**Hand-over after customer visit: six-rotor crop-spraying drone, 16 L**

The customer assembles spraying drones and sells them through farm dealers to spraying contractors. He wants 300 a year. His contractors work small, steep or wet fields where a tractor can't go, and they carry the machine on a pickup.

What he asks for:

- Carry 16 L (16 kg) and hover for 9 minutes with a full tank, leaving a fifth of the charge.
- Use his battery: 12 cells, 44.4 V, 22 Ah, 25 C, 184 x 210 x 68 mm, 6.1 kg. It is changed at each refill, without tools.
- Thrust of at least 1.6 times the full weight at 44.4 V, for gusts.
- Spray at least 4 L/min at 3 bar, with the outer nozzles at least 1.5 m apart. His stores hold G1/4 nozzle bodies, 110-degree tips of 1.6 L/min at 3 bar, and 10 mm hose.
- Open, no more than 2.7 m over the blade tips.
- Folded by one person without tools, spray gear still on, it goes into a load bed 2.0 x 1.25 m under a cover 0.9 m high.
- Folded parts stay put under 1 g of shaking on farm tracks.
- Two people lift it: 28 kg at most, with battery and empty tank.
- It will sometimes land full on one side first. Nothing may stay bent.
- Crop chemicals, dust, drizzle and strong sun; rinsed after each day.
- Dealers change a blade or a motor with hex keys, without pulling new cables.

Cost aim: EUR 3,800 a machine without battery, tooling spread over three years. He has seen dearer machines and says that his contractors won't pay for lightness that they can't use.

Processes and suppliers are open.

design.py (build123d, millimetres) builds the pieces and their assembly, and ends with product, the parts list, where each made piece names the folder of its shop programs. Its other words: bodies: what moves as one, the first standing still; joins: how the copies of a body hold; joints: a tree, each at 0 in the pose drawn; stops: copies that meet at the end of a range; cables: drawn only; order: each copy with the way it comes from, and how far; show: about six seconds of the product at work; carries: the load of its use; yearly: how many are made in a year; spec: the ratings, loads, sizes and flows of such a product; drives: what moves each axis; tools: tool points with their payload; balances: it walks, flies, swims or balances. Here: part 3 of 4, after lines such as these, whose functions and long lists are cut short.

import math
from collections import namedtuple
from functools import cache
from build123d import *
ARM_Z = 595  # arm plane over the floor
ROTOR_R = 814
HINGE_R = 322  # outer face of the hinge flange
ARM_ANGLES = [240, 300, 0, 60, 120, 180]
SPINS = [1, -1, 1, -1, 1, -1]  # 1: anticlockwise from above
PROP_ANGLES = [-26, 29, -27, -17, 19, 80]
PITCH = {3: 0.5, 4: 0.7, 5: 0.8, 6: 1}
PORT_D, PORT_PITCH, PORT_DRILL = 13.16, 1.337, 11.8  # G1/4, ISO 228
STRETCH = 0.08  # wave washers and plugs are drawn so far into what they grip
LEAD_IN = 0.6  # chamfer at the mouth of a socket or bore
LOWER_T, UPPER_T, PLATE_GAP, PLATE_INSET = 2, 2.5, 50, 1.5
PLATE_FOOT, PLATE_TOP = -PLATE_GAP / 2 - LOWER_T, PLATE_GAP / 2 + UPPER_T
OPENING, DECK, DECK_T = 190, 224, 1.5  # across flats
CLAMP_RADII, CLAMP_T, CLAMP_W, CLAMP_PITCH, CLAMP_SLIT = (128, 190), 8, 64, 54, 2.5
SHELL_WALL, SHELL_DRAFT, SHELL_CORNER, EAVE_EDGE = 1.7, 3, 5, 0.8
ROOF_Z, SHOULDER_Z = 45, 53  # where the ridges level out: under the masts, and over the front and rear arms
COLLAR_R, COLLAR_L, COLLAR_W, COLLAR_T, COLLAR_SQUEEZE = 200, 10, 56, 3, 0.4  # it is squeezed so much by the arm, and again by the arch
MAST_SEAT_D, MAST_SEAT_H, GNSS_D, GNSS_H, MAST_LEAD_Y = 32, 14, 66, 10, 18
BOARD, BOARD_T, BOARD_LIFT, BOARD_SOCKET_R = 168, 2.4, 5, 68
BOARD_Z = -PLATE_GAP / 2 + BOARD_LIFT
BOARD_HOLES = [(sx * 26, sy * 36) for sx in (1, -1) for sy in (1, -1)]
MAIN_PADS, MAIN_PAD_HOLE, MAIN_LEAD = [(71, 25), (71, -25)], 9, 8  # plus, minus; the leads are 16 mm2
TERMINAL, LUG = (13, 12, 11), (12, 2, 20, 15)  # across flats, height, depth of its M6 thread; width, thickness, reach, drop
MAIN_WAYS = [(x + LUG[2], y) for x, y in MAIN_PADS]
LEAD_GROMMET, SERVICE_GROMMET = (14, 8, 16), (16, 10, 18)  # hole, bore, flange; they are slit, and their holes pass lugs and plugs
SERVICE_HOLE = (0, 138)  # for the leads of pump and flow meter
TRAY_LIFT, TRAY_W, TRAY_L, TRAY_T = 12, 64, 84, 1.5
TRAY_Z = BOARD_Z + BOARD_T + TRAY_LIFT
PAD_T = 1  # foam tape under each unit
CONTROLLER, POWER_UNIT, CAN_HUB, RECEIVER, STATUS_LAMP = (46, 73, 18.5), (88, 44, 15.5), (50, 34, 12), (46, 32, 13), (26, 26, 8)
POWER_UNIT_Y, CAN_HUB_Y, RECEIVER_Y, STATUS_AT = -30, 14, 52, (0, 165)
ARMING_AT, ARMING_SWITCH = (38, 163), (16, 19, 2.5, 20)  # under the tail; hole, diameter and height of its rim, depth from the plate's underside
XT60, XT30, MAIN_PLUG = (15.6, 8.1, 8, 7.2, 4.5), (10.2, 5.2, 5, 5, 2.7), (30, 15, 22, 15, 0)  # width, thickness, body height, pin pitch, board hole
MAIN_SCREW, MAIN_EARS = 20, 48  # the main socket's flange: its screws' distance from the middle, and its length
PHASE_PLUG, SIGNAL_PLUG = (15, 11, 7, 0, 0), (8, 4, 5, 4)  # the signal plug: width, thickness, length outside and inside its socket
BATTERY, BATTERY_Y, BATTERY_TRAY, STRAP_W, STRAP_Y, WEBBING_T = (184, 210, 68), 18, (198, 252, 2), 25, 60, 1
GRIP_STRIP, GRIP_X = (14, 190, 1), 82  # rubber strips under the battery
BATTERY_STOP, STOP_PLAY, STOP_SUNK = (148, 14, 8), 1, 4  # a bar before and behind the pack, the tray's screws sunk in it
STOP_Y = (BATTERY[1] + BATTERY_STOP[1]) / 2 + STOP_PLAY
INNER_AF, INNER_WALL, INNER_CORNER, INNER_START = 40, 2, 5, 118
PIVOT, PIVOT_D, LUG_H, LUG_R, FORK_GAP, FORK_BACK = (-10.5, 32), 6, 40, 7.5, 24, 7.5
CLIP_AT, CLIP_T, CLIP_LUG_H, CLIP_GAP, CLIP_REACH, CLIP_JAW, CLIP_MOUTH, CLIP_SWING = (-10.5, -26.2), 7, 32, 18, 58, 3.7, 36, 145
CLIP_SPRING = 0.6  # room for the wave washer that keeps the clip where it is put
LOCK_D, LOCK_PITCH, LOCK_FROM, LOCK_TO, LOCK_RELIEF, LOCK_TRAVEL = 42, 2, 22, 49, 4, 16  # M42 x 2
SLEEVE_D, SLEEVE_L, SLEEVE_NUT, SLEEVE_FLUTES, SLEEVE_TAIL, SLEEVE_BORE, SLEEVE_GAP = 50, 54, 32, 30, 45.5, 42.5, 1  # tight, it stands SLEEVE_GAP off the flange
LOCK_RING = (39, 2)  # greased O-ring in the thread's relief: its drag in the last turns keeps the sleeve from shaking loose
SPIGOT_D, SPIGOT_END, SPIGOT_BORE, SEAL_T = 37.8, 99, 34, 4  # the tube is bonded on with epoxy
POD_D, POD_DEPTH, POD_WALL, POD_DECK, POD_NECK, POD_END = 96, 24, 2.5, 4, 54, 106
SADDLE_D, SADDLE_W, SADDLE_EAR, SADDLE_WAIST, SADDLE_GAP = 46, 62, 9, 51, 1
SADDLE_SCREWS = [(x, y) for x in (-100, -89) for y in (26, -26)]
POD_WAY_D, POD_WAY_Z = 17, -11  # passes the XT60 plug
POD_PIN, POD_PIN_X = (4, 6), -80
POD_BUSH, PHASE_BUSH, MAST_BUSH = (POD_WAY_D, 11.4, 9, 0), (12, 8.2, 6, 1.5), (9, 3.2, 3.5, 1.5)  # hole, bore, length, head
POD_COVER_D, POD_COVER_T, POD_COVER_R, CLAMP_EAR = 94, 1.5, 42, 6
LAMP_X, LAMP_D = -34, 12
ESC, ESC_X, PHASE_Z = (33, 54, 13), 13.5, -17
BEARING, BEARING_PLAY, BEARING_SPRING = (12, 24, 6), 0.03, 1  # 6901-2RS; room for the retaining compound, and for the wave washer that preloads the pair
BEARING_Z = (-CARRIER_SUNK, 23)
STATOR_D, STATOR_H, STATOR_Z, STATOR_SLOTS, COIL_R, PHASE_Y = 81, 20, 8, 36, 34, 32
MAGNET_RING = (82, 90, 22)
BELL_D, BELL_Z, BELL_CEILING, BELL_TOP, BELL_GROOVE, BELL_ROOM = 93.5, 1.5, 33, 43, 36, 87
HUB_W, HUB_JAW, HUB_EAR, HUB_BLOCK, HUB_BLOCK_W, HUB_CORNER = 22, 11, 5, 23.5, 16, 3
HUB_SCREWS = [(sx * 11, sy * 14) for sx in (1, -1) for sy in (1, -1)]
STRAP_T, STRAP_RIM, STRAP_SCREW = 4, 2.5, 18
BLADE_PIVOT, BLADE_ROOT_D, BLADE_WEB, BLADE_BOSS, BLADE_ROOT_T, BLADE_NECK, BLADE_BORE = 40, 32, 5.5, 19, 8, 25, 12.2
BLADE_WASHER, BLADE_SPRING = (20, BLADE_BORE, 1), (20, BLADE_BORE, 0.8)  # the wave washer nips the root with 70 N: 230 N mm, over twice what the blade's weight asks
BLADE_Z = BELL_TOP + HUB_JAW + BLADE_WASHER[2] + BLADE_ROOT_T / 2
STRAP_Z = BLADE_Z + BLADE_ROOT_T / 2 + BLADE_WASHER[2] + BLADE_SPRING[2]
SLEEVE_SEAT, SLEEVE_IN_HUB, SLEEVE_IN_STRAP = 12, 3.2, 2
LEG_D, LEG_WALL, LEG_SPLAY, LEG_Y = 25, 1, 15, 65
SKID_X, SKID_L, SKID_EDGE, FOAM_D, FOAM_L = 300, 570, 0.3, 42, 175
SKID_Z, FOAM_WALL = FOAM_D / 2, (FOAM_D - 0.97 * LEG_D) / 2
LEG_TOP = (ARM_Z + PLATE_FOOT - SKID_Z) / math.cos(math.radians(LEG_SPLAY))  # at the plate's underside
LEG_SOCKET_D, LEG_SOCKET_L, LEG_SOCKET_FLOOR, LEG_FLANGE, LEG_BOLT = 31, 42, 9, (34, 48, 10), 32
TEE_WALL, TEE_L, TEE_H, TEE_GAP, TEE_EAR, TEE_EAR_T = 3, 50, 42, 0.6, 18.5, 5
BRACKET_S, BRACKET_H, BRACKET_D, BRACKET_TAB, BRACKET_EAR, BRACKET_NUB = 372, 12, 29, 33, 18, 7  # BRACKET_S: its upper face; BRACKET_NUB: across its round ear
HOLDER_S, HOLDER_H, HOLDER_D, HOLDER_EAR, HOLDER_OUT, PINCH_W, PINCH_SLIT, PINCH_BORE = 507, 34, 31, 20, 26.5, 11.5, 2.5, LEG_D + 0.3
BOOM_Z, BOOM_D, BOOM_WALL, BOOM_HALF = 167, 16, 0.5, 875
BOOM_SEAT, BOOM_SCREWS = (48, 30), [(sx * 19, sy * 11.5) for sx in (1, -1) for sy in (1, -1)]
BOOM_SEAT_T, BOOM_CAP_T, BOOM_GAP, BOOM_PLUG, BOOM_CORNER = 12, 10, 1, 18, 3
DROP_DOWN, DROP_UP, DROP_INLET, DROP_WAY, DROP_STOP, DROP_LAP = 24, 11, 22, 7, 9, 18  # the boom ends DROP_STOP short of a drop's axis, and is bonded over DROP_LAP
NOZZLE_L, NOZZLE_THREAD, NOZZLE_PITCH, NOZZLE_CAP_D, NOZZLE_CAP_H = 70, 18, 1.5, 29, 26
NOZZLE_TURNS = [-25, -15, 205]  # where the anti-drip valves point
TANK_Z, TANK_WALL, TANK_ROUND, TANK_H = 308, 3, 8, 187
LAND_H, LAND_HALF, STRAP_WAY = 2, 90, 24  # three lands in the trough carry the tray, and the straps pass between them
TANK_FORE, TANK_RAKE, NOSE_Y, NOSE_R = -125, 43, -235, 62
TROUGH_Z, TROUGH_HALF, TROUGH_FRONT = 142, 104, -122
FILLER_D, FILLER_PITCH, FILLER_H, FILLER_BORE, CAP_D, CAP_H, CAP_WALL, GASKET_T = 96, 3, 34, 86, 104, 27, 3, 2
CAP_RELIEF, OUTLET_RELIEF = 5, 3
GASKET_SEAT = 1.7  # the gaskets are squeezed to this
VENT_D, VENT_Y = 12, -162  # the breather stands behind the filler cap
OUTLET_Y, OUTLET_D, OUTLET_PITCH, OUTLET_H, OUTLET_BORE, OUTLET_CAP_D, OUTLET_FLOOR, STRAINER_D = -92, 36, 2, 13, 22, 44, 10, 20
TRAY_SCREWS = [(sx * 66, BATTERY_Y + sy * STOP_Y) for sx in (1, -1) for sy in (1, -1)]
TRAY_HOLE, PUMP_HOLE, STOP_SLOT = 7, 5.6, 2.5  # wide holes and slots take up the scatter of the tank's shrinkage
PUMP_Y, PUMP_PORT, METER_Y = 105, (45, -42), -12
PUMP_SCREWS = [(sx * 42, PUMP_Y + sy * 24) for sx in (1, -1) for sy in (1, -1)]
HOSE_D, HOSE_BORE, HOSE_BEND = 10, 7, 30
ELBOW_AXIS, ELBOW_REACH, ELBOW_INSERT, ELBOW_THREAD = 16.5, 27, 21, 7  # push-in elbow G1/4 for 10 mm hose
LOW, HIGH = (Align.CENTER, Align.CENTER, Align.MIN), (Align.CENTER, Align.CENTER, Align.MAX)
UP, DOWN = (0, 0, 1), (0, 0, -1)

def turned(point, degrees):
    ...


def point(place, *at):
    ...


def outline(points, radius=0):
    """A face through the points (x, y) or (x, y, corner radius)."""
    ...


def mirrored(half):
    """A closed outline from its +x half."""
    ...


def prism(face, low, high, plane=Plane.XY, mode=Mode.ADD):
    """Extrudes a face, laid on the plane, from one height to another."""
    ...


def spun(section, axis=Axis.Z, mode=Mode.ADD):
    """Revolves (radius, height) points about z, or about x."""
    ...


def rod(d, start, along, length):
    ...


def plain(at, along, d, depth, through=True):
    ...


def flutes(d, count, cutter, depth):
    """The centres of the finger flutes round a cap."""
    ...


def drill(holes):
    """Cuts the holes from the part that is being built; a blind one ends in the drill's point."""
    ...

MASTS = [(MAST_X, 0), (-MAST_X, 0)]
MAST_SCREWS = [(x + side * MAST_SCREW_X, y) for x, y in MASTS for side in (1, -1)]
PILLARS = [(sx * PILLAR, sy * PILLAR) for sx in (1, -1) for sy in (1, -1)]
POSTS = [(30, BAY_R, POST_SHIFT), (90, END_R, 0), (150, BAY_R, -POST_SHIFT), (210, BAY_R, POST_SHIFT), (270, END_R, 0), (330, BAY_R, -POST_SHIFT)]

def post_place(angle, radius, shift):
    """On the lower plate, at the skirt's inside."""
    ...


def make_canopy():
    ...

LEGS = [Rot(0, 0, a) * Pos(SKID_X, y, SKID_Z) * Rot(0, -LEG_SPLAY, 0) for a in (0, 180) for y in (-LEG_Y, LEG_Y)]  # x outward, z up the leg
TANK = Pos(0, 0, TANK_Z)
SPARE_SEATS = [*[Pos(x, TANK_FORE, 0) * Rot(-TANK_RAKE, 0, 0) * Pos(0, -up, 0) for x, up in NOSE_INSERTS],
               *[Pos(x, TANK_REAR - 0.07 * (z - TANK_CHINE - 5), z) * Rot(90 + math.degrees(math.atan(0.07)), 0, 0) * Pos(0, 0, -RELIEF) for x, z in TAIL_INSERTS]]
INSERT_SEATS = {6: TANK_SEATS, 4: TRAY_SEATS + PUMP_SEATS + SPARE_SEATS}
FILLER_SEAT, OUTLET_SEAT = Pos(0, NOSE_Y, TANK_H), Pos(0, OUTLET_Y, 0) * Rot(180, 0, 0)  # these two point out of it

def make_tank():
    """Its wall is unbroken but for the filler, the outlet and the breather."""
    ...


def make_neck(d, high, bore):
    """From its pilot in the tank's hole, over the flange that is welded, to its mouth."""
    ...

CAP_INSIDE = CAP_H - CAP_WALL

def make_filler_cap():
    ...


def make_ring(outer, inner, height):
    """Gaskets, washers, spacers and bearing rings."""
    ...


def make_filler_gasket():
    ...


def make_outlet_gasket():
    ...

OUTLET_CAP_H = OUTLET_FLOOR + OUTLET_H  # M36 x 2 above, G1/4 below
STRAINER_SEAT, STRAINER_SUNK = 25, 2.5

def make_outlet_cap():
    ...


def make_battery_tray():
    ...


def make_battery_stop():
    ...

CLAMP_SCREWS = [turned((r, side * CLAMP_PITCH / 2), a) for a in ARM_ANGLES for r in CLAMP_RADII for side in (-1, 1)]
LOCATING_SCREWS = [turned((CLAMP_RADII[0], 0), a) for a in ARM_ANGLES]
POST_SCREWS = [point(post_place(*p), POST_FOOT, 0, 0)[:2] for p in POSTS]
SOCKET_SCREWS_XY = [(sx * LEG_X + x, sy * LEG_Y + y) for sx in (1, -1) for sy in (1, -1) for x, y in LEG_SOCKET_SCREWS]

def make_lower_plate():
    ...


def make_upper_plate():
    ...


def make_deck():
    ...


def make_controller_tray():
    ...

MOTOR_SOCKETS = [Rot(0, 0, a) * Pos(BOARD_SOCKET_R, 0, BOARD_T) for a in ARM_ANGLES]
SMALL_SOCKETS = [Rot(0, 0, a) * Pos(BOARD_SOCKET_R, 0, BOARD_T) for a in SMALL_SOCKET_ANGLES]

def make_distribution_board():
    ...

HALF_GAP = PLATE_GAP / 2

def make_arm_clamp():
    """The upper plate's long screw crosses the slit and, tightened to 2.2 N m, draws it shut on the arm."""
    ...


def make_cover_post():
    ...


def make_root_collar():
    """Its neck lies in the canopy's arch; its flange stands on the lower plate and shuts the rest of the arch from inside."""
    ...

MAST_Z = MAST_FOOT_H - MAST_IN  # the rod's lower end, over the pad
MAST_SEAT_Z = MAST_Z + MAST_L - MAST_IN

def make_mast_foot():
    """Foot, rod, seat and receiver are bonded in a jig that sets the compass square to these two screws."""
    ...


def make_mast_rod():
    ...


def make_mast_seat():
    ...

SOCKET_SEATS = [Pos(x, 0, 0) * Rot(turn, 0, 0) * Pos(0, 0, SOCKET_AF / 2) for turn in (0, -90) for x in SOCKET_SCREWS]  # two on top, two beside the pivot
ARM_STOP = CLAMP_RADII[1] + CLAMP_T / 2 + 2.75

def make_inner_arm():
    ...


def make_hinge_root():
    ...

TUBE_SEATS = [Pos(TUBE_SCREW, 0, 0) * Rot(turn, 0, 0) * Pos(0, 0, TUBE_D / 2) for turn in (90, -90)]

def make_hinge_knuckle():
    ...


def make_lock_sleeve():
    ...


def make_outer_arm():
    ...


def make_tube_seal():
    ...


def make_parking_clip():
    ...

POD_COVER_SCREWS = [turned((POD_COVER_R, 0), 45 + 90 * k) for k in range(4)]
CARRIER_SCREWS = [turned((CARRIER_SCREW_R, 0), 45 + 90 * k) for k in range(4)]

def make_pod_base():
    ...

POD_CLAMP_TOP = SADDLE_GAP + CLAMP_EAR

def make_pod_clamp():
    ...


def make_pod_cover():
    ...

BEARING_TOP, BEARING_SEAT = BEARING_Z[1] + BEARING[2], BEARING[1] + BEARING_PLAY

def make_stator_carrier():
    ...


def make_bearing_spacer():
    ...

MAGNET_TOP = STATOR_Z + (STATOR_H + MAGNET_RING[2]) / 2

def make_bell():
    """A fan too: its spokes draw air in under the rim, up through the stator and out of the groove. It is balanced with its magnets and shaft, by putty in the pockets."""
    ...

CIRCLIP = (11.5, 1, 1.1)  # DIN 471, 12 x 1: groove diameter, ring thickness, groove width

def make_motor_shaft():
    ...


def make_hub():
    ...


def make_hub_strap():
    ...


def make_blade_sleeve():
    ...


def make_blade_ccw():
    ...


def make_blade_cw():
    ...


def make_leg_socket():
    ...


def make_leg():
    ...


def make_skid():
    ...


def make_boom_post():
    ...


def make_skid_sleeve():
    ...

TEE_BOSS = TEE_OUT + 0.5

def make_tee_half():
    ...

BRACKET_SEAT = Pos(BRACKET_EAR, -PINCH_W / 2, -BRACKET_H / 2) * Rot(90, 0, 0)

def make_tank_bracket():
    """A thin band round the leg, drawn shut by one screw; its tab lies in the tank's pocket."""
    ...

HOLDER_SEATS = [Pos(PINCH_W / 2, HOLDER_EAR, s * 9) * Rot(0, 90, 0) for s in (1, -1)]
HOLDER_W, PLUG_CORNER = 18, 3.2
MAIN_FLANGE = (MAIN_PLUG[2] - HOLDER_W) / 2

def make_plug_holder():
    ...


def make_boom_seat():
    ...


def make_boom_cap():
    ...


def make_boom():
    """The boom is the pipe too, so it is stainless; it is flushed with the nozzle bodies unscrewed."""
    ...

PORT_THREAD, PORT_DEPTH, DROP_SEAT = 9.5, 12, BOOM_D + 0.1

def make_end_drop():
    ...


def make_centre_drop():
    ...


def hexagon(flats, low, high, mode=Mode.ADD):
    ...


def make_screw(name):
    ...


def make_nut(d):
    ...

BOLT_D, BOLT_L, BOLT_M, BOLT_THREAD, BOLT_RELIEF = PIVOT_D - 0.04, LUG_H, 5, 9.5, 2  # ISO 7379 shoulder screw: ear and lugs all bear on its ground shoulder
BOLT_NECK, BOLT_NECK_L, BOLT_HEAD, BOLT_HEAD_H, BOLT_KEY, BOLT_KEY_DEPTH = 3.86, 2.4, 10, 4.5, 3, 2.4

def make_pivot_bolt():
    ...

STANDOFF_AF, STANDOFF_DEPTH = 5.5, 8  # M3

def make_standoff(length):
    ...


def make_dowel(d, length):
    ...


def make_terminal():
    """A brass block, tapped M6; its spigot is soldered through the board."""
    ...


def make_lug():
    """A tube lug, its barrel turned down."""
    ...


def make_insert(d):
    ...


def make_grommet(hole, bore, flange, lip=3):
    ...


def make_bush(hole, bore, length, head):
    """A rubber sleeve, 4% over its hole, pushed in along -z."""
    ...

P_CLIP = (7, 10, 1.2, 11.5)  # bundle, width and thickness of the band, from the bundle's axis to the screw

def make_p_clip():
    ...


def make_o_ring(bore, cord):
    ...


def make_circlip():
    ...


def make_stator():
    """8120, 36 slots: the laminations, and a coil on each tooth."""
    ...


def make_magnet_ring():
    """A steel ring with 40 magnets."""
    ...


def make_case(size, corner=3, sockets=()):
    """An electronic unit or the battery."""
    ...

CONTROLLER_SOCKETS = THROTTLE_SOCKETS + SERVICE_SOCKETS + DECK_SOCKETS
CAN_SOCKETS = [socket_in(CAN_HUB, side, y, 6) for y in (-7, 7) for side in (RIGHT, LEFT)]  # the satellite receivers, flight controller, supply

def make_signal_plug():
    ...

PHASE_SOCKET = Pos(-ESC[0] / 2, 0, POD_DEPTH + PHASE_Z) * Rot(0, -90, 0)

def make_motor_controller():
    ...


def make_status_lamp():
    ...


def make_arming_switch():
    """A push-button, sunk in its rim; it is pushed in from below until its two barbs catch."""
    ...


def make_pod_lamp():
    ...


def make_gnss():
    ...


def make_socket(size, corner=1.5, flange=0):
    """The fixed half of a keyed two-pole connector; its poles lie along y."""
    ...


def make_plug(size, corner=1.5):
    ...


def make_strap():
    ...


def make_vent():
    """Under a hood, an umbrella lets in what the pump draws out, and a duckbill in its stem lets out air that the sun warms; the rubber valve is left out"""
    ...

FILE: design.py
def make_strainer(d, length, flange, thick):
    """A mesh cup, drawn with slots; its flange is trapped in the joint."""
    with BuildPart() as strainer:
        spun([(d / 2 - 1, 0), (flange / 2, 0), (flange / 2, thick), (d / 2, thick), (d / 2, 3), (d / 2 - 0.8, length), (0, length), (0, length - 1), (d / 2 - 1.8, length - 1)])
        with Locations((0, 0, 5)):
            with PolarLocations(d / 2 - 1, 6):
                Box(4, d / 4, length - 8, align=LOW, mode=Mode.SUBTRACT)
    return strainer.part


def make_elbow():
    with BuildPart() as elbow:
        hexagon(16, 0, 5.5)
        spun([(0, -ELBOW_THREAD), (PORT_D / 2 - 0.8, -ELBOW_THREAD), (PORT_D / 2, 0.8 - ELBOW_THREAD), (PORT_D / 2, 5.5), (8.8, 5.5), (8.8, ELBOW_AXIS + 9.5, 6), (0, ELBOW_AXIS + 9.5)])
        add(rod(17, (0, 0, ELBOW_AXIS), (1, 0, 0), ELBOW_REACH - 3))
        add(rod(12, (0, 0, ELBOW_AXIS), (1, 0, 0), ELBOW_REACH))
        add(rod(14, (ELBOW_REACH, 0, ELBOW_AXIS), (-1, 0, 0), 2))  # release collar
        drill([plain((0, 0, -ELBOW_THREAD), UP, HOSE_BORE, ELBOW_THREAD + ELBOW_AXIS + 4), plain((0, 0, ELBOW_AXIS), (1, 0, 0), HOSE_BORE - 0.2, ELBOW_REACH),
               plain((ELBOW_REACH, 0, ELBOW_AXIS), (-1, 0, 0), HOSE_D, ELBOW_INSERT)])
    return elbow.part


def make_hose(corners):
    with BuildPart() as hose:
        with BuildLine() as path:
            FilletPolyline(*corners, radius=HOSE_BEND) if len(corners) > 2 else Line(*corners)
        with BuildSketch(Plane(origin=corners[0], z_dir=Vector(corners[1]) - Vector(corners[0]))):
            Circle(HOSE_D / 2)
            Circle(HOSE_BORE / 2, mode=Mode.SUBTRACT)
        sweep(path=path.wire())
    return hose.part


SEAM, CASE_SCREW = (0.8, 0.6), (5, 1.8, 2)  # on the bought units: width and depth of a cover's seam; diameter, height and socket of a screw's head


def seam(section, at, plane=Plane.XY):
    """Cuts a cover's seam round a case of this section."""
    prism(section - offset(section, -SEAM[1], mode=Mode.PRIVATE), at, at + SEAM[0], plane, Mode.SUBTRACT)


def case_screws(plane, spots):
    d, high, key = CASE_SCREW
    with BuildSketch(plane) as heads:
        with Locations(*spots):
            Circle(d / 2)
            RegularPolygon(key / 2, 6, major_radius=False, mode=Mode.SUBTRACT)
    extrude(heads.sketch, amount=high)


METER = (36, 22, 20, 34)  # body diameter and height, reach of its shoulders and of its barbs


def make_flow_meter():
    d, high, shoulder, barb = METER
    with BuildPart() as meter:
        spun([(0, -high / 2), (d / 2, -high / 2, 2), (d / 2, high / 2, 2), (0, high / 2)])
        seam(Face(Wire.make_circle(d / 2)), high / 2 - 4)
        case_screws(Plane.XY.offset(high / 2), [turned((d / 2 - 5, 0), 45 + 90 * k) for k in range(4)])
        add(rod(HOSE_D + 2, (0, -shoulder, 0), (0, 1, 0), 2 * shoulder))
        add(rod(HOSE_BORE, (0, -barb, 0), (0, 1, 0), 2 * barb))
        with Locations(*[Rot(turn, 0, 0) * Pos(0, 0, barb - back) for turn in (90, -90) for back in (4.5, 9)]):
            Cone(HOSE_BORE / 2 + 0.4, HOSE_BORE / 2 - 0.1, 4, align=LOW)
        Cylinder(d / 2 - 5, 10, mode=Mode.SUBTRACT)
        drill([plain((0, -barb, 0), (0, 1, 0), HOSE_BORE - 1.5, 2 * barb)])
    return meter.part


PUMP_DROP = OUTLET_H + GASKET_SEAT + OUTLET_FLOOR + ELBOW_AXIS  # its axis lies level with the outlet's hose
PUMP_MOTOR, PUMP_HEAD, PUMP_RAIL = (58, 62), (52, 62, 48), 6
PUMP_SEAMS, PUMP_COVER = (26, 56), 10  # where the valve housing and its lid begin; depth of the controller's cover


def make_pump():
    """Motor behind, diaphragm head in front, on the two rails that it is sold with."""
    top = PUMP_DROP
    with BuildPart() as pump:
        add(rod(PUMP_MOTOR[0], (0, 0, 0), (0, 1, 0), PUMP_MOTOR[1]))
        with BuildSketch(Plane.XZ) as head:
            RectangleRounded(PUMP_HEAD[0], PUMP_HEAD[2], 8)
        extrude(amount=PUMP_HEAD[1])
        for at in PUMP_SEAMS:
            seam(head.sketch_local.face(), at, Plane.XZ)
        seam(Face(Wire.make_circle(PUMP_MOTOR[0] / 2)), PUMP_COVER - PUMP_MOTOR[1], Plane.XZ)
        case_screws(Plane.XZ.offset(PUMP_HEAD[1]), [(sx * (PUMP_HEAD[0] / 2 - 7), sz * (PUMP_HEAD[2] / 2 - 7)) for sx in (1, -1) for sz in (1, -1)])
        case_screws(Plane.ZX.offset(PUMP_MOTOR[1]), [turned((PUMP_MOTOR[0] / 2 - 3, 0), 45 + 90 * k) for k in range(4)])
        add(rod(22, (-PUMP_PORT[0], PUMP_PORT[1], 0), (1, 0, 0), 2 * PUMP_PORT[0]))
        with Locations(*[(x, 0, top) for x, y in PUMP_SCREWS if y > PUMP_Y]):
            Box(14, 70, PUMP_RAIL, align=HIGH)
        for y in (-13, 7):
            prism(outline(mirrored([(20, 10), (38, top - PUMP_RAIL), (38, top - 1)])), y, y + 6, Plane.XZ)
        add(rod(46, (0, 6, 0), (0, 1, 0), 42), mode=Mode.SUBTRACT)  # the rotor's room
        add(rod(8.06, (0, -28, 0), (0, 1, 0), 84), mode=Mode.SUBTRACT)  # its bearings
        add(rod(24, (0, -20, 0), (0, 1, 0), 14), mode=Mode.SUBTRACT)  # the eccentric's room
        add(rod(30, (0, PUMP_PORT[1] - 6, 0), (0, 1, 0), 12), mode=Mode.SUBTRACT)  # the chamber between its valves
        drill([plain((-PUMP_PORT[0], PUMP_PORT[1], 0), (1, 0, 0), HOSE_BORE, 2 * PUMP_PORT[0]), *[plain((s * PUMP_PORT[0], PUMP_PORT[1], 0), (-s, 0, 0), PORT_D, 9) for s in (1, -1)],
               *[plain((x, (y - PUMP_Y) * share, top), DOWN, PUMP_HOLE, PUMP_RAIL) for x, y in PUMP_SCREWS for share in (1, 1 / 3)]])
    return pump.part


def make_pump_rotor():
    with BuildPart() as rotor:
        add(rod(8, (0, -27.9, 0), (0, 1, 0), 83.8))
        add(rod(44, (0, 7, 0), (0, 1, 0), 40))
        add(rod(19, (0, -18, 1.5), (0, 1, 0), 10))
    return rotor.part


NOZZLE_STUB = 12  # length of its M18 x 1.5 thread


def make_nozzle_body():
    """With a diaphragm anti-drip valve toward +x."""
    low, valve = NOZZLE_STUB + 1 - NOZZLE_L, -36
    with BuildPart() as body:
        spun([(0, ELBOW_THREAD), (PORT_D / 2 - 0.8, ELBOW_THREAD), (PORT_D / 2, ELBOW_THREAD - 0.8), (PORT_D / 2, 0), (10.5, 0), (10.5, low), (NOZZLE_THREAD / 2, low), (NOZZLE_THREAD / 2, -NOZZLE_L), (0, -NOZZLE_L)])
        hexagon(23, -7, 0)
        add(rod(20, (0, 0, valve), (1, 0, 0), 16))
        prism(outline([turned((17 if k % 4 < 2 else 15, 0), 11.25 * k) for k in range(32)]), 14, 30, Plane((0, 0, valve), x_dir=(0, 1, 0), z_dir=(1, 0, 0)))
        add(rod(16, (30, 0, valve), (1, 0, 0), 8))
        drill([plain((0, 0, ELBOW_THREAD), DOWN, HOSE_BORE - 1, NOZZLE_L), plain((0, 0, -NOZZLE_L), UP, 12, 26), plain((0, 0, valve), (1, 0, 0), 5, 20)])
    return body.part


TIP = (15, 2, 11, 13)  # standard spray tip: flange diameter and thickness, body diameter and depth of its hollow
TIP_STRAINER = 1  # its strainer's flange
NOZZLE_CAP_IN = 14  # depth of its M18 x 1.5 bore
NOZZLE_CAP_OUT = [(NOZZLE_CAP_D / 2 - 2, 0), (NOZZLE_CAP_D / 2, -2), (NOZZLE_CAP_D / 2, -13), (NOZZLE_CAP_D / 2 - 2, -20), (NOZZLE_CAP_D / 2 - 6, -NOZZLE_CAP_H)]
NOZZLE_FLUTES = (NOZZLE_CAP_D, 8, 8, 1.5)


@cache
def make_nozzle_cap():
    r, hole = NOZZLE_THREAD / 2, TIP[2] / 2 + 0.25
    with BuildPart() as cap:
        spun([(r + LEAD_IN, 0), *NOZZLE_CAP_OUT, (hole, -NOZZLE_CAP_H), (hole, -NOZZLE_CAP_IN), (r, -NOZZLE_CAP_IN), (r, -LEAD_IN)])
        with Locations(*flutes(*NOZZLE_FLUTES)):
            Cylinder(NOZZLE_FLUTES[2] / 2, NOZZLE_CAP_H, align=HIGH, mode=Mode.SUBTRACT)
    return cap.part


def make_tip():
    flange, thick, d, length = TIP
    with BuildPart() as tip:
        spun([(3.5, 0), (flange / 2, 0), (flange / 2, -thick), (d / 2, -thick), (d / 2, -thick - length - 2, 2), (0.9, -thick - length - 2), (0.9, -length), (3.5, 3 - length)])
        with Locations((0, 0, -thick - length - 2)):
            Box(d + 1, 1.6, 2.4, mode=Mode.SUBTRACT)
    return tip.part


# ======================================================================== where the copies stand
BODY = Pos(0, 0, ARM_Z)
FLIP = Rot(180, 0, 0)
ARMS = [BODY * Rot(0, 0, a) for a in ARM_ANGLES]
HINGES = [arm * Pos(HINGE_R, 0, 0) for arm in ARMS]
PODS = [arm * Pos(ROTOR_R, 0, 0) for arm in ARMS]
ROTORS = [pod * Rot(0, 0, prop - a) for pod, prop, a in zip(PODS, PROP_ANGLES, ARM_ANGLES)]
BLADES = [rotor * Rot(0, 0, half) * Pos(BLADE_PIVOT, 0, BLADE_Z) for rotor in ROTORS for half in (0, 180)]
ALONG_X = Location(Plane.YZ)
POST_PLACES = [BODY * post_place(*p) for p in POSTS]
BOARD_PLACE, DECK_TOP = BODY * Pos(0, 0, BOARD_Z), PLATE_TOP + DECK_T
CONTROLLER_Z = TRAY_Z + TRAY_T + PAD_T
UNITS = [(0, CONTROLLER_Z), (POWER_UNIT_Y, DECK_TOP + PAD_T), (CAN_HUB_Y, DECK_TOP + PAD_T), (RECEIVER_Y, DECK_TOP + PAD_T)]
MAST_PLACES = [BODY * Pos(x, y, ROOF_Z) for x, y in MASTS]
CONTROLLER_PLACE, CAN_HUB_PLACE = BODY * Pos(0, *UNITS[0]), BODY * Pos(0, *UNITS[2])
TERMINAL_TOP = BOARD_Z + BOARD_T + TERMINAL[1]
ESC_PLACE = Pos(ESC_X, 0, -POD_DEPTH)
SKIDS = [Rot(0, 0, a) * Pos(SKID_X, 0, SKID_Z) for a in (0, 180)]
TEES = LEGS + SKIDS  # four under the legs, two under the boom's posts
TEE_SIDE = Location(Plane.YZ)
HOLDER = LEGS[1] * Pos(0, 0, HOLDER_S)
MAIN_SOCKET = HOLDER * Location(Plane(origin=(HOLDER_OUT, -MAIN_PLUG[2] / 2, 0), x_dir=(-1, 0, 0), z_dir=(0, 1, 0)))
BOOM = Pos(0, 0, BOOM_Z)
BOOM_SEATS = [skid * Pos(0, 0, BOOM_Z - SKID_Z) for skid in SKIDS]
NOZZLES = [BOOM * Pos(x, 0, -DROP_DOWN) * Rot(0, 0, turn) for x, turn in zip((-BOOM_HALF, 0, BOOM_HALF), NOZZLE_TURNS)]
FILLER = TANK * Pos(0, NOSE_Y, TANK_H + FILLER_H)
CAP = FILLER * Pos(0, 0, GASKET_SEAT - CAP_INSIDE)
OUTLET = TANK * Pos(0, OUTLET_Y, -OUTLET_H - GASKET_SEAT - OUTLET_FLOOR)
PUMP = TANK * Pos(0, PUMP_Y, -PUMP_DROP)
BATTERY_TRAY_PLACE = TANK * Pos(0, BATTERY_Y, TROUGH_Z + LAND_H)
LEAD_CLIP = TANK * SPARE_SEATS[6] * FLIP  # on the tank's back, lower left
ELBOWS = [Location(Plane(origin=at, x_dir=out, z_dir=stem)) for at, out, stem in [
    (point(OUTLET), (-1, 0, 0), DOWN), (point(PUMP, -PUMP_PORT[0], PUMP_PORT[1], 0), (0, -1, 0), (-1, 0, 0)),
    (point(PUMP, *PUMP_PORT, 0), DOWN, (1, 0, 0)), (point(BOOM, 0, 0, DROP_INLET), (-1, 0, 0), UP)]]
HOSE_ENDS = [point(e, ELBOW_REACH - ELBOW_INSERT, 0, ELBOW_AXIS) for e in ELBOWS]
METER_X, _, METER_Z = HOSE_ENDS[1]
SUCTION_HOSE = [HOSE_ENDS[0], (METER_X, OUTLET_Y, METER_Z), (METER_X, METER_Y - METER[2], METER_Z)]
METER_HOSE = [(METER_X, METER_Y + METER[2], METER_Z), HOSE_ENDS[1]]
PRESSURE_HOSE = [HOSE_ENDS[2], (*HOSE_ENDS[2][:2], HOSE_ENDS[3][2]), (-70, HOSE_ENDS[2][1], HOSE_ENDS[3][2]), (-70, 0, HOSE_ENDS[3][2]), HOSE_ENDS[3]]


def above(base, spots, z):
    return [base * Pos(x, y, z) for x, y in spots]


def below(base, spots, z):
    return [base * Pos(x, y, z) * FLIP for x, y in spots]


def on_each(bases, seats):
    return [base * seat for base in bases for seat in seats]


HERE = Location()
LEG_BOLT_SEATS = [leg * Pos(0, 0, LEG_TOP - LEG_BOLT) * Rot(90 if k % 2 == 0 else -90, 0, 0) * Pos(0, 0, LEG_SOCKET_D / 2) for k, leg in enumerate(LEGS)]

TEE_BOLT_SEATS = on_each(TEES, above(TEE_SIDE, [(TEE_EAR, TEE_EAR), (-TEE_EAR, TEE_EAR)], TEE_EAR_T))
SKID_BOLT_SEATS = on_each(TEES, [TEE_SIDE * Pos(0, 0, TEE_BOSS)])
TANK_BOLT_SEATS = [leg * Pos(-BRACKET_TAB, 0, BRACKET_S - BRACKET_H) * FLIP for leg in LEGS]
PIVOT_SEATS = on_each(HINGES, [Pos(*PIVOT, -LUG_H / 2)])
WASHER, PIVOT_WASHER, PUMP_WASHER = (12, 6.4, 1.6), (10, 5.3, 1), (9, 4.3, 0.8)  # ISO 7089, M6, M5 and M4
MAIN_SCREW_SEATS = below(MAIN_SOCKET, [(0, MAIN_SCREW), (0, -MAIN_SCREW)], 0)


def nuts(seats, grip):
    return [seat * Pos(0, 0, -grip) * FLIP for seat in seats]


# Screws and nuts: the standard part, and the seat of each copy. Screws in tapped holes are set with medium threadlocker;
# those through the canopy, which it would craze, carry a nylon patch. All nuts have a nylon insert.
FASTENERS = {
    "Clamp foot screw": ("ISO7380 M4x10", below(BODY, CLAMP_SCREWS, PLATE_FOOT)),
    "Clamp screw": ("ISO4762 M4x10", above(BODY, CLAMP_SCREWS[0::2], PLATE_TOP)),
    "Pinch screw": ("ISO4762 M4x40", above(BODY, CLAMP_SCREWS[1::2], PLATE_TOP)),
    "Locating screw": ("ISO4762 M3x12", above(BODY, LOCATING_SCREWS, PLATE_TOP)),
    "Post screw": ("ISO7380 M3x8", below(BODY, POST_SCREWS, PLATE_FOOT)),
    "Deck screw": ("ISO7380 M3x10", above(BODY, PILLARS, DECK_TOP)),
    "Pillar screw": ("ISO7380 M3x8", below(BODY, PILLARS, PLATE_FOOT)),
    "Board screw": ("ISO7380 M3x14", below(BODY, BOARD_HOLES, PLATE_FOOT)),
    "Tray screw": ("ISO7380 M3x6", above(BODY, BOARD_HOLES, TRAY_Z + TRAY_T)),
    "Terminal screw": ("ISO7380 M6x12", above(BODY, MAIN_PADS, TERMINAL_TOP + LUG[1])),
    "Mast screw": ("ISO7380 M3x8", below(BODY, MAST_SCREWS, ROOF_Z - SHELL_WALL)),
    "Arm stop screw": ("ISO4762 M3x5", on_each(ARMS, [Pos(ARM_STOP, 0, INNER_AF / 2)])),
    "Root screw": ("ISO4762 M3x8", on_each(HINGES, SOCKET_SEATS)),
    "Pivot nut": ("ISO10511 M5", nuts(PIVOT_SEATS, PIVOT_WASHER[2])),
    "Clip screw": ("ISO4762 M3x30", on_each(HINGES, [Pos(*CLIP_AT, CLIP_LUG_H / 2)])),
    "Tube screw": ("ISO4762 M3x5", on_each(HINGES, TUBE_SEATS)),
    "Saddle screw": ("ISO4762 M3x16", on_each(PODS, above(HERE, SADDLE_SCREWS, POD_CLAMP_TOP))),
    "Carrier screw": ("ISO4762 M3x10", on_each(PODS, below(HERE, CARRIER_SCREWS, -POD_DECK))),
    "Pod cover screw": ("ISO7380 M3x8", on_each(PODS, below(HERE, POD_COVER_SCREWS, -POD_DEPTH - POD_COVER_T))),
    "Hub screw": ("ISO4762 M3x12", on_each(ROTORS, above(HERE, HUB_SCREWS, BELL_TOP + HUB_EAR))),
    "Strap screw": ("ISO4762 M4x12", on_each(ROTORS, above(HERE, [(STRAP_SCREW, 0), (-STRAP_SCREW, 0)], STRAP_Z + STRAP_T))),
    "Blade bolt": ("ISO4762 M5x25", on_each(BLADES, [Pos(0, 0, STRAP_Z + STRAP_T - BLADE_Z)])),
    "Leg socket screw": ("ISO4762 M4x10", above(BODY, SOCKET_SCREWS_XY, -HALF_GAP)),
    "Leg bolt": ("ISO4762 M4x40", LEG_BOLT_SEATS),
    "Leg nut": ("ISO10511 M4", nuts(LEG_BOLT_SEATS, LEG_SOCKET_D)),
    "Tee bolt": ("ISO4762 M3x16", TEE_BOLT_SEATS),
    "Tee nut": ("ISO10511 M3", nuts(TEE_BOLT_SEATS, 2 * TEE_EAR_T)),
    "Skid bolt": ("ISO4762 M4x40", SKID_BOLT_SEATS),
    "Skid nut": ("ISO10511 M4", nuts(SKID_BOLT_SEATS, 2 * TEE_BOSS)),
    "Bracket screw": ("ISO4762 M3x12", on_each([leg * Pos(0, 0, BRACKET_S) for leg in LEGS], [BRACKET_SEAT])),
    "Holder screw": ("ISO4762 M3x16", on_each([HOLDER], HOLDER_SEATS)),
    "Holder nut": ("ISO10511 M3", nuts(on_each([HOLDER], HOLDER_SEATS), PINCH_W)),
    "Main socket screw": ("ISO4762 M3x25", MAIN_SCREW_SEATS),
    "Main socket nut": ("ISO10511 M3", nuts(MAIN_SCREW_SEATS, MAIN_FLANGE + HOLDER_W)),
    "Tank bolt": ("ISO7380 M6x25", on_each(TANK_BOLT_SEATS, [Pos(0, 0, WASHER[2])])),
    "Battery tray screw": ("ISO7380 M4x12", above(TANK, TRAY_SCREWS, TROUGH_Z + LAND_H + BATTERY_TRAY[2] + BATTERY_STOP[2] - STOP_SUNK)),
    "Lead clip screw": ("ISO7380 M4x8", [LEAD_CLIP * Pos(0, 0, 2 * P_CLIP[2])]),
    "Pump screw": ("ISO7380 M4x12", below(TANK, PUMP_SCREWS, -PUMP_RAIL - PUMP_WASHER[2])),
    "Boom screw": ("ISO4762 M3x20", on_each(BOOM_SEATS, above(HERE, BOOM_SCREWS, BOOM_GAP / 2 + BOOM_CAP_T))),
    "Boom seat screw": ("ISO4762 M3x6", on_each(BOOM_SEATS, [Pos(LEG_D / 2, 0, -BOOM_SEAT_T - BOOM_PLUG / 2) * Rot(0, 90, 0)])),
}


def fasteners(name):
    standard, seats = FASTENERS[name]
    return placed(make_nut(int(standard[-1])) if standard.startswith("ISO10511") else make_screw(standard), seats)


def placed(piece, places, shift=HERE):
    return [place * shift * piece for place in places]


def of_hand(spin):
    return [place for k, place in enumerate(BLADES) if SPINS[k // 2] == spin]


def lift(z):
    return Pos(0, 0, z)


if __name__ == "__main__":
    assembly = Compound(children=[
        BODY * lift(PLATE_FOOT) * make_lower_plate(),  # Lower plate-1
        BODY * lift(HALF_GAP) * make_upper_plate(),  # Upper plate-1
        BODY * lift(PLATE_TOP) * make_deck(),  # Deck-1
        BODY * make_canopy(),  # Canopy-1
        *placed(make_arm_clamp(), on_each(ARMS, [Pos(r, 0, 0) for r in CLAMP_RADII])),  # Arm clamp
        *placed(make_cover_post(), POST_PLACES),  # Cover post
        *placed(make_standoff(PLATE_GAP), above(BODY, PILLARS, -HALF_GAP)),  # Pillar
        *placed(make_root_collar(), ARMS, Pos(COLLAR_R, 0, 0) * ALONG_X),  # Root collar
        *placed(make_grommet(*LEAD_GROMMET), below(BODY, MAIN_WAYS, PLATE_FOOT)),  # Lead grommet
        BODY * Pos(*SERVICE_HOLE, PLATE_FOOT) * FLIP * make_grommet(*SERVICE_GROMMET),  # Service grommet-1
        BOARD_PLACE * make_distribution_board(),  # Distribution board-1
        *placed(make_ring(6, 3.2, BOARD_LIFT), above(BODY, BOARD_HOLES, -HALF_GAP)),  # Board spacer
        *placed(make_standoff(TRAY_LIFT), above(BOARD_PLACE, BOARD_HOLES, BOARD_T)),  # Tray standoff
        *placed(make_socket(XT60), on_each([BOARD_PLACE], MOTOR_SOCKETS)),  # Motor socket
        *placed(make_plug(XT60), on_each([BOARD_PLACE], MOTOR_SOCKETS), lift(XT60[2])),  # Motor plug
        *placed(make_socket(XT30), on_each([BOARD_PLACE], SMALL_SOCKETS)),  # Small socket
        *placed(make_plug(XT30), on_each([BOARD_PLACE], SMALL_SOCKETS), lift(XT30[2])),  # Small plug
        *placed(make_terminal(), above(BOARD_PLACE, MAIN_PADS, BOARD_T)),  # Main terminal
        *placed(make_lug(), above(BODY, MAIN_PADS, TERMINAL_TOP)),  # Main lug
        BODY * lift(TRAY_Z) * make_controller_tray(),  # Controller tray-1
        *placed(make_case((40, 28, PAD_T), 0.4), [BODY * Pos(0, y, z - PAD_T) for y, z in UNITS]),  # Foam tape
        CONTROLLER_PLACE * make_case(CONTROLLER, sockets=CONTROLLER_SOCKETS),  # Flight controller-1
        BODY * Pos(0, *UNITS[1]) * make_case(POWER_UNIT),  # Power unit-1
        CAN_HUB_PLACE * make_case(CAN_HUB, sockets=CAN_SOCKETS),  # CAN hub-1
        *placed(make_signal_plug(), on_each([CONTROLLER_PLACE], CONTROLLER_SOCKETS) + on_each([CAN_HUB_PLACE], CAN_SOCKETS)),  # Signal plug
        BODY * Pos(0, *UNITS[3]) * make_case(RECEIVER),  # Receiver-1
        BODY * Pos(*STATUS_AT, -HALF_GAP) * make_status_lamp(),  # Status lamp-1
        BODY * Pos(*ARMING_AT, PLATE_FOOT) * make_arming_switch(),  # Arming switch-1
        *placed(make_mast_foot(), MAST_PLACES),  # Mast foot
        *placed(make_bush(*MAST_BUSH), above(BODY, [(x, MAST_LEAD_Y) for x, _ in MASTS], ROOF_Z)),  # Mast bush
        *placed(make_mast_rod(), MAST_PLACES, lift(MAST_Z)),  # Mast rod
        *placed(make_mast_seat(), MAST_PLACES, lift(MAST_SEAT_Z)),  # Mast seat
        *placed(make_gnss(), MAST_PLACES, lift(MAST_SEAT_Z + MAST_SEAT_H)),  # Satellite receiver
        *placed(make_inner_arm(), ARMS, Pos(INNER_START, 0, 0)),  # Inner arm
        *placed(make_hinge_root(), HINGES),  # Hinge root
        *placed(make_hinge_knuckle(), HINGES),  # Hinge knuckle
        *placed(make_pivot_bolt(), PIVOT_SEATS),  # Pivot bolt
        *placed(make_ring(*PIVOT_WASHER), PIVOT_SEATS, FLIP),  # Pivot washer
        *placed(make_o_ring(*LOCK_RING), HINGES, Pos(LOCK_FROM - LOCK_RELIEF / 2, 0, 0) * ALONG_X),  # Lock ring
        *placed(make_lock_sleeve(), HINGES),  # Lock sleeve
        *placed(make_parking_clip(), HINGES, Pos(*CLIP_AT, -CLIP_SPRING / 2) * Rot(90, 0, 0)),  # Parking clip
        *placed(make_ring(7, 3.2, CLIP_SPRING + STRETCH), HINGES, Pos(*CLIP_AT, CLIP_GAP / 2 - CLIP_SPRING - STRETCH / 2)),  # Wave washer
        *placed(make_outer_arm(), HINGES, Pos(LOCK_TO, 0, 0)),  # Outer arm
        *placed(make_tube_seal(), PODS, Pos(-POD_NECK - SEAL_T, 0, 0) * ALONG_X),  # Tube seal
        *placed(make_pod_base(), PODS),  # Pod base
        *placed(make_bush(*POD_BUSH), PODS, Pos(-POD_NECK, 0, POD_WAY_Z) * Rot(0, -90, 0)),  # Pod bush
        *placed(make_bush(*PHASE_BUSH), PODS, Pos(0, PHASE_Y, 0)),  # Phase bush
        *placed(make_dowel(*POD_PIN), PODS, Pos(POD_PIN_X, 0, -SADDLE_D / 2)),  # Pod dowel
        *placed(make_pod_clamp(), PODS),  # Pod clamp
        *placed(make_pod_cover(), PODS, lift(-POD_DEPTH - POD_COVER_T)),  # Pod cover
        *placed(make_motor_controller(), PODS, ESC_PLACE),  # Motor controller
        *placed(make_plug(PHASE_PLUG), PODS, ESC_PLACE * PHASE_SOCKET),  # Phase plug
        *placed(make_pod_lamp(), PODS, Pos(LAMP_X, 0, -POD_DEPTH)),  # Navigation lamp
        *placed(make_stator_carrier(), PODS),  # Stator carrier
        *placed(make_stator(), PODS, lift(STATOR_Z)),  # Motor stator
        *placed(make_ring(BEARING[1], 16.2, BEARING[2]), on_each(PODS, [lift(z) for z in BEARING_Z])),  # Bearing outer ring
        *placed(make_ring(15.8, BEARING[0], BEARING[2]), on_each(PODS, [lift(z) for z in BEARING_Z])),  # Bearing inner ring
        *placed(make_bearing_spacer(), PODS, lift(BEARING_Z[0] + BEARING[2])),  # Bearing spacer
        *placed(make_ring(15.6, 12.2, BEARING_SPRING + STRETCH), PODS, lift(BEARING_TOP - STRETCH / 2)),  # Bearing wave washer
        *placed(make_bell(), ROTORS),  # Bell
        *placed(make_magnet_ring(), ROTORS, lift(MAGNET_TOP - MAGNET_RING[2])),  # Magnet ring
        *placed(make_motor_shaft(), ROTORS),  # Motor shaft
        *placed(make_circlip(), ROTORS, lift(BEARING_Z[0] - CIRCLIP[1])),  # Circlip
        *placed(make_hub(), ROTORS, lift(BELL_TOP)),  # Hub
        *placed(make_hub_strap(), ROTORS, lift(STRAP_Z)),  # Hub strap
        *placed(make_blade_ccw(), of_hand(1)),  # Blade CCW
        *placed(make_blade_cw(), of_hand(-1)),  # Blade CW
        *placed(make_ring(*BLADE_WASHER), on_each(BLADES, [lift(-BLADE_ROOT_T / 2 - BLADE_WASHER[2]), lift(BLADE_ROOT_T / 2)])),  # Blade washer
        *placed(make_ring(*BLADE_SPRING[:2], BLADE_SPRING[2] + STRETCH), BLADES, lift(BLADE_ROOT_T / 2 + BLADE_WASHER[2] - STRETCH / 2)),  # Blade wave washer
        *placed(make_blade_sleeve(), BLADES, lift(BELL_TOP + HUB_JAW - SLEEVE_IN_HUB - BLADE_Z)),  # Blade sleeve
        *placed(make_leg_socket(), LEGS, lift(LEG_TOP)),  # Leg socket
        *placed(make_leg(), LEGS, lift(LEG_D / 2)),  # Leg
        *placed(make_skid(), SKIDS),  # Skid
        *placed(make_skid_sleeve(), on_each(SKIDS, [Rot(turn, 0, 0) * lift(SKID_L / 2 - FOAM_L) for turn in (90, -90)])),  # Skid sleeve
        *placed(make_tee_half(), on_each(TEES, [TEE_SIDE, Rot(0, 0, 180) * TEE_SIDE])),  # Tee half
        *placed(make_tank_bracket(), LEGS, lift(BRACKET_S)),  # Tank bracket
        HOLDER * make_plug_holder(),  # Plug holder-1
        MAIN_SOCKET * make_socket(MAIN_PLUG, PLUG_CORNER, (MAIN_PLUG[2] - HOLDER_W) / 2),  # Main socket-1
        MAIN_SOCKET * lift(MAIN_PLUG[2]) * make_plug(MAIN_PLUG, PLUG_CORNER),  # Main plug-1
        TANK * make_tank(),  # Tank-1
        *placed(make_insert(6), on_each([TANK], INSERT_SEATS[6])),  # Tank insert
        *placed(make_insert(4), on_each([TANK], INSERT_SEATS[4])),  # Small insert
        *placed(make_ring(*WASHER), TANK_BOLT_SEATS),  # Tank washer
        TANK * FILLER_SEAT * make_neck(FILLER_D, FILLER_H, FILLER_BORE),  # Filler neck-1
        TANK * OUTLET_SEAT * make_neck(OUTLET_D, OUTLET_H, OUTLET_BORE),  # Outlet neck-1
        CAP * make_filler_cap(),  # Filler cap-1
        FILLER * lift((GASKET_SEAT - GASKET_T) / 2) * make_filler_gasket(),  # Filler gasket-1
        TANK * Pos(0, VENT_Y, TANK_H) * make_vent(),  # Vent-1
        OUTLET * make_outlet_cap(),  # Outlet cap-1
        OUTLET * lift(OUTLET_FLOOR + (GASKET_SEAT - GASKET_T) / 2) * make_outlet_gasket(),  # Outlet gasket-1
        OUTLET * lift(OUTLET_FLOOR - STRAINER_SUNK) * make_strainer(STRAINER_D, 40, STRAINER_SEAT - 0.2, STRAINER_SUNK),  # Tank strainer-1
        BATTERY_TRAY_PLACE * make_battery_tray(),  # Battery tray-1
        *placed(make_battery_stop(), above(BATTERY_TRAY_PLACE, [(0, -STOP_Y), (0, STOP_Y)], BATTERY_TRAY[2])),  # Battery stop
        *placed(make_case(GRIP_STRIP, 0.4), above(BATTERY_TRAY_PLACE, [(GRIP_X, 0), (-GRIP_X, 0)], BATTERY_TRAY[2])),  # Grip strip
        BATTERY_TRAY_PLACE * lift(BATTERY_TRAY[2] + GRIP_STRIP[2]) * make_case(BATTERY, 4),  # Battery-1
        *placed(make_strap(), above(BATTERY_TRAY_PLACE, [(0, -STRAP_Y), (0, STRAP_Y)], 0)),  # Battery strap
        LEAD_CLIP * make_p_clip(),  # Lead clip-1
        PUMP * make_pump(),  # Pump-1
        PUMP * make_pump_rotor(),  # Pump rotor-1
        Pos(METER_X, METER_Y, METER_Z) * make_flow_meter(),  # Flow meter-1
        *placed(make_elbow(), ELBOWS),  # Elbow
        make_hose(SUCTION_HOSE),  # Suction hose-1
        make_hose(METER_HOSE),  # Meter hose-1
        make_hose(PRESSURE_HOSE),  # Pressure hose-1
        *placed(make_boom_post(), SKIDS, lift(LEG_D / 2)),  # Boom post
        *placed(make_boom_seat(), BOOM_SEATS),  # Boom seat
        *placed(make_boom_cap(), BOOM_SEATS),  # Boom cap
        BOOM * make_boom(),  # Boom-1
        BOOM * make_centre_drop(),  # Centre drop-1
        *placed(make_end_drop(), [BOOM * Rot(0, 0, a) * Pos(BOOM_HALF, 0, 0) for a in (180, 0)]),  # End drop
        *placed(make_nozzle_body(), NOZZLES),  # Nozzle body
        *placed(make_strainer(11, 22, TIP[0], TIP_STRAINER), NOZZLES, lift(-NOZZLE_L - TIP_STRAINER)),  # Nozzle strainer
        *placed(make_tip(), NOZZLES, lift(-NOZZLE_L - TIP_STRAINER)),  # Spray tip
        *placed(make_nozzle_cap(), NOZZLES, lift(NOZZLE_CAP_IN - TIP[1] - TIP_STRAINER - NOZZLE_L)),  # Nozzle cap
        *fasteners("Clamp foot screw"),  # Clamp foot screw
        *fasteners("Clamp screw"),  # Clamp screw
        *fasteners("Pinch screw"),  # Pinch screw
        *fasteners("Locating screw"),  # Locating screw
        *fasteners("Post screw"),  # Post screw
        *fasteners("Deck screw"),  # Deck screw
        *fasteners("Pillar screw"),  # Pillar screw
        *fasteners("Board screw"),  # Board screw
        *fasteners("Tray screw"),  # Tray screw
        *fasteners("Terminal screw"),  # Terminal screw
        *fasteners("Mast screw"),  # Mast screw
        *fasteners("Arm stop screw"),  # Arm stop screw
        *fasteners("Root screw"),  # Root screw
        *fasteners("Pivot nut"),  # Pivot nut
        *fasteners("Clip screw"),  # Clip screw
        *fasteners("Tube screw"),  # Tube screw
        *fasteners("Saddle screw"),  # Saddle screw
        *fasteners("Carrier screw"),  # Carrier screw
        *fasteners("Pod cover screw"),  # Pod cover screw
        *fasteners("Hub screw"),  # Hub screw
        *fasteners("Strap screw"),  # Strap screw
        *fasteners("Blade bolt"),  # Blade bolt
        *fasteners("Leg socket screw"),  # Leg socket screw
        *fasteners("Leg bolt"),  # Leg bolt
        *fasteners("Leg nut"),  # Leg nut
        *fasteners("Tee bolt"),  # Tee bolt
        *fasteners("Tee nut"),  # Tee nut
        *fasteners("Skid bolt"),  # Skid bolt
        *fasteners("Skid nut"),  # Skid nut
        *fasteners("Bracket screw"),  # Bracket screw
        *fasteners("Holder screw"),  # Holder screw
        *fasteners("Holder nut"),  # Holder nut
        *fasteners("Main socket screw"),  # Main socket screw
        *fasteners("Main socket nut"),  # Main socket nut
        *fasteners("Tank bolt"),  # Tank bolt
        *fasteners("Battery tray screw"),  # Battery tray screw
        *fasteners("Lead clip screw"),  # Lead clip screw
        *placed(make_ring(*PUMP_WASHER), below(TANK, PUMP_SCREWS, -PUMP_RAIL)),  # Pump washer
        *fasteners("Pump screw"),  # Pump screw
        *fasteners("Boom screw"),  # Boom screw
        *fasteners("Boom seat screw"),  # Boom seat screw
    ])


# ======================================================================== the product
SIX = range(1, 7)
ALU, BLACK, LAMINATE, NYLON = "aluminium 6061-T6", "black anodised", "phenolic laminate", "PA6-GF30"
PLASTIC, RED, MILKY = "black plastic", "#d3121f plastic", "#eeeeea plastic"


def made(name, material, finish, **more):
    return {name: {"folder": name.lower().replace(" ", "_"), "material": material, "finish": finish, **more}}


def bought(name, sold_as, material, finish, grams, **more):
    return {name: {"bought": sold_as, "material": material, "finish": finish, "grams": grams, **more}}


def thread(male, d, pitch, start, end):
    """From one point to another; a plain number is a height on z."""
    start, end = [(0, 0, p) if isinstance(p, (int, float)) else p for p in (start, end)]
    return {"male": male, "d": d, "pitch": pitch, "from": list(start), "to": list(end)}


MOTOR = "frameless brushless outrunner motor 8120, 100 KV, 44.4 V, 60 A peak"
PUMP_NAME = "brushless pump motor with diaphragm head and controller, 44.4 V 60 W, 5 L/min, 3.5 bar"
ELBOW_NAME = "all-plastic quick-connect bend for liquids, G1/4 with captive sealing ring to 10 mm hose, 10 bar"
HOSE_NAME = "polyurethane hose 10 x 7, 10 bar, "
NOZZLE_PORT = thread(False, PORT_D, PORT_PITCH, -DROP_DOWN, PORT_THREAD - DROP_DOWN)
PIECES = {
    **made("Lower plate", "aluminium 7075-T6", BLACK), **made("Upper plate", "aluminium 7075-T6", BLACK), **made("Deck", LAMINATE, PLASTIC),
    **made("Controller tray", LAMINATE, PLASTIC), **made("Battery tray", LAMINATE, PLASTIC), **made("Battery stop", "acetal (POM)", PLASTIC),
    **made("Canopy", "ASA", RED),
    **made("Arm clamp", ALU, BLACK), **made("Cover post", "aluminium 6063-T6", BLACK), **made("Root collar", "rubber EPDM", "black rubber"),
    **made("Distribution board", "FR4", PLASTIC),
    **made("Mast foot", ALU, BLACK), **made("Mast rod", "aluminium 7075-T6", BLACK), **made("Mast seat", ALU, BLACK),
    **made("Inner arm", "aluminium 6063-T6", BLACK), **made("Hinge root", ALU, BLACK),
    **made("Hinge knuckle", ALU, BLACK, threads=[thread(True, LOCK_D, LOCK_PITCH, (LOCK_FROM, 0, 0), (LOCK_TO, 0, 0))]),
    **made("Lock sleeve", ALU, BLACK, threads=[thread(False, LOCK_D, LOCK_PITCH, (LOCK_FROM, 0, 0), (SLEEVE_NUT, 0, 0))]),
    **made("Parking clip", "PA6", PLASTIC), **made("Outer arm", ALU, BLACK), **made("Tube seal", "rubber EPDM", "black rubber"),
    **made("Pod base", ALU, BLACK), **made("Pod clamp", ALU, BLACK), **made("Pod cover", "aluminium 5052-H32", BLACK),
    **made("Stator carrier", ALU, BLACK), **made("Bearing spacer", ALU, "aluminium"), **made("Bell", ALU, BLACK), **made("Motor shaft", "stainless steel 303", "stainless steel"),
    **made("Hub", ALU, BLACK), **made("Hub strap", ALU, BLACK), **made("Blade sleeve", "aluminium 7075-T6", BLACK),
    **made("Blade CCW", NYLON, "#2b292c plastic"), **made("Blade CW", NYLON, "#2b292c plastic"),
    **made("Leg socket", ALU, BLACK), **made("Leg", ALU, BLACK), **made("Skid", ALU, BLACK), **made("Skid sleeve", "foam", "#3a3433 rubber"),
    **made("Tee half", NYLON, PLASTIC), **made("Tank bracket", ALU, BLACK), **made("Plug holder", "PA12", PLASTIC),
    **made("Tank", "HDPE", MILKY),
    **made("Filler cap", "PP", PLASTIC, threads=[thread(False, FILLER_D, FILLER_PITCH, 0, CAP_INSIDE - CAP_RELIEF)]),
    **made("Filler gasket", "rubber EPDM", "black rubber"), **made("Outlet gasket", "rubber EPDM", "black rubber"),
    **made("Outlet cap", "PP", "white plastic", threads=[thread(False, OUTLET_D, OUTLET_PITCH, OUTLET_FLOOR + OUTLET_RELIEF, OUTLET_CAP_H), thread(False, PORT_D, PORT_PITCH, 0, OUTLET_FLOOR - STRAINER_SUNK)]),
    **made("Boom post", ALU, BLACK), **made("Boom seat", ALU, BLACK), **made("Boom cap", ALU, BLACK), **made("Boom", "stainless steel 304", "black paint"),
    **made("Centre drop", NYLON, PLASTIC, threads=[NOZZLE_PORT, thread(False, PORT_D, PORT_PITCH, DROP_INLET, DROP_INLET - PORT_THREAD)]), **made("End drop", NYLON, PLASTIC, threads=[NOZZLE_PORT]),

    **bought("Motor stator", MOTOR, "electrical steel", "copper", 340), **bought("Magnet ring", MOTOR, "steel", "nickel", 150),
    "Bearing outer ring": {"bought": "BEARING 6901"}, "Bearing inner ring": {"bought": "BEARING 6901"},  # 2RS: a rubber seal on each side
    "Pod dowel": {"bought": "ISO2338 %gx%g" % POD_PIN, "material": "stainless steel 304", "finish": "stainless steel"},
    **bought("Circlip", "shaft circlip DIN 471 12 x 1, groove 11.5 x 1.1", "spring steel", "blackened spring steel", 0.5, flexible=True),
    **bought("Motor controller", "field-oriented speed controller 44.4 V 80 A, potted, with motor socket and lamp output", "aluminium", "dark grey paint", 75),
    **bought("Navigation lamp", "LED navigation lamp 5 V 1 W, sealed", "PC", "clear", 3),

    **bought("Pivot bolt", "shoulder screw 6 x 40, M5, ISO 7379, stainless", "stainless steel 304", "stainless steel", 12.5, threads=[thread(True, BOLT_M, PITCH[BOLT_M], -BOLT_NECK_L, -BOLT_THREAD)]),
    **bought("Blade washer", "nylon washer 12.2 x 20 x 1", "PA6", "dark grey plastic", 0.2),
    **bought("Pillar", "hexagon standoff M3 x 50, female-female, 5.5 across flats, brass", "brass", "brass", 10.4, threads=[thread(False, 3, 0.5, 0, STANDOFF_DEPTH), thread(False, 3, 0.5, PLATE_GAP, PLATE_GAP - STANDOFF_DEPTH)]),
    **bought("Tray standoff", "hexagon standoff M3 x 12, female-female, 5.5 across flats, brass", "brass", "brass", 2.1, threads=[thread(False, 3, 0.5, end, TRAY_LIFT / 2) for end in (0, TRAY_LIFT)]),
    **bought("Board spacer", "nylon spacer sleeve 6 x 3.2 x 5", "PA6", "white plastic", 0.1),
    **bought("Lead grommet", "thick-lipped cable bush, slit, EPDM, 8 mm bore, 14 mm hole", "rubber EPDM", "black rubber", 1.2),
    **bought("Service grommet", "thick-lipped cable bush, slit, EPDM, 10 mm bore, 16 mm hole", "rubber EPDM", "black rubber", 1.3),
    **{name: piece for bush, size, grams in (("Pod bush", POD_BUSH, 1.4), ("Phase bush", PHASE_BUSH, 0.7), ("Mast bush", MAST_BUSH, 0.4))
       for name, piece in bought(bush, "push-in cable bush, slit, EPDM, for a %g mm hole, %g mm bore" % size[:2], "rubber EPDM", "black rubber", grams).items()},
    **bought("Lead clip", "nylon P-clip 7 mm, 10 wide, M4, black", "PA6", PLASTIC, 0.7, flexible=True),
    **bought("Motor socket", "XT60 board socket, 60 A", "PA6", "yellow plastic", 3.5), **bought("Motor plug", "XT60 cable plug, 60 A", "PA6", "yellow plastic", 3.5),
    **bought("Small socket", "XT30 board socket, 15 A", "PA6", "yellow plastic", 1), **bought("Small plug", "XT30 cable plug, 15 A", "PA6", "yellow plastic", 1),
    **bought("Phase plug", "keyed three-pole motor plug, 3.5 mm contacts that snap into its housing, 60 A", "PA6", "yellow plastic", 4),
    **bought("Signal plug", "keyed signal plug, four-pole, 1.25 mm pitch", "PA6", "white plastic", 0.2),
    **bought("Main terminal", "solder-in board terminal M6, 350 A, tinned brass", "brass", "tin", 14, threads=[thread(False, 6, 1, TERMINAL[1], TERMINAL[1] - TERMINAL[2])]),
    **bought("Main lug", "crimp ring terminal 16 mm2, M6, 90 degrees, tinned copper, sleeved barrel", "copper", "tin", 9),
    **bought("Main socket", "anti-spark two-pole panel socket, 10 mm pins, 200 A, 400 A peak", "PA6", PLASTIC, 26), **bought("Main plug", "anti-spark two-pole plug, 10 mm pins, 200 A, 400 A peak", "PA6", PLASTIC, 24),
    **bought("Foam tape", "double-sided foam tape pad 40 x 28 x 1", "foam", "grey rubber", 0.7),
    **bought("Flight controller", "agricultural flight controller with gyros, barometer and safety switch input, 5 V 3 W", "aluminium", "dark grey paint", 85),
    **bought("Power unit", "power management unit, 44.4 V to 5 V 5 A", "aluminium", "black paint", 60),
    **bought("CAN hub", "CAN hub, 5 V 0.5 W", "ABS", PLASTIC, 22), **bought("Receiver", "radio receiver 2.4 GHz, 5 V 1 W", "ABS", "grey plastic", 18),
    **bought("Arming switch", "snap-in push-button, momentary, sealed, for a 16 mm hole", "PA6", PLASTIC, 5),
    **bought("Status lamp", "LED status lamp 5 V 1 W", "PC", "clear", 12), **bought("Satellite receiver", "GNSS receiver with compass, 5 V 0.5 W", "ASA", "white plastic", 40),
    **bought("Battery", "lithium polymer battery pack 12S, 44.4 V, 22 Ah, 25 C, with protection board and thermistor", "lithium polymer", PLASTIC, 6100),
    **bought("Grip strip", "self-adhesive rubber strip 14 x 190 x 1", "rubber EPDM", "black rubber", 3),
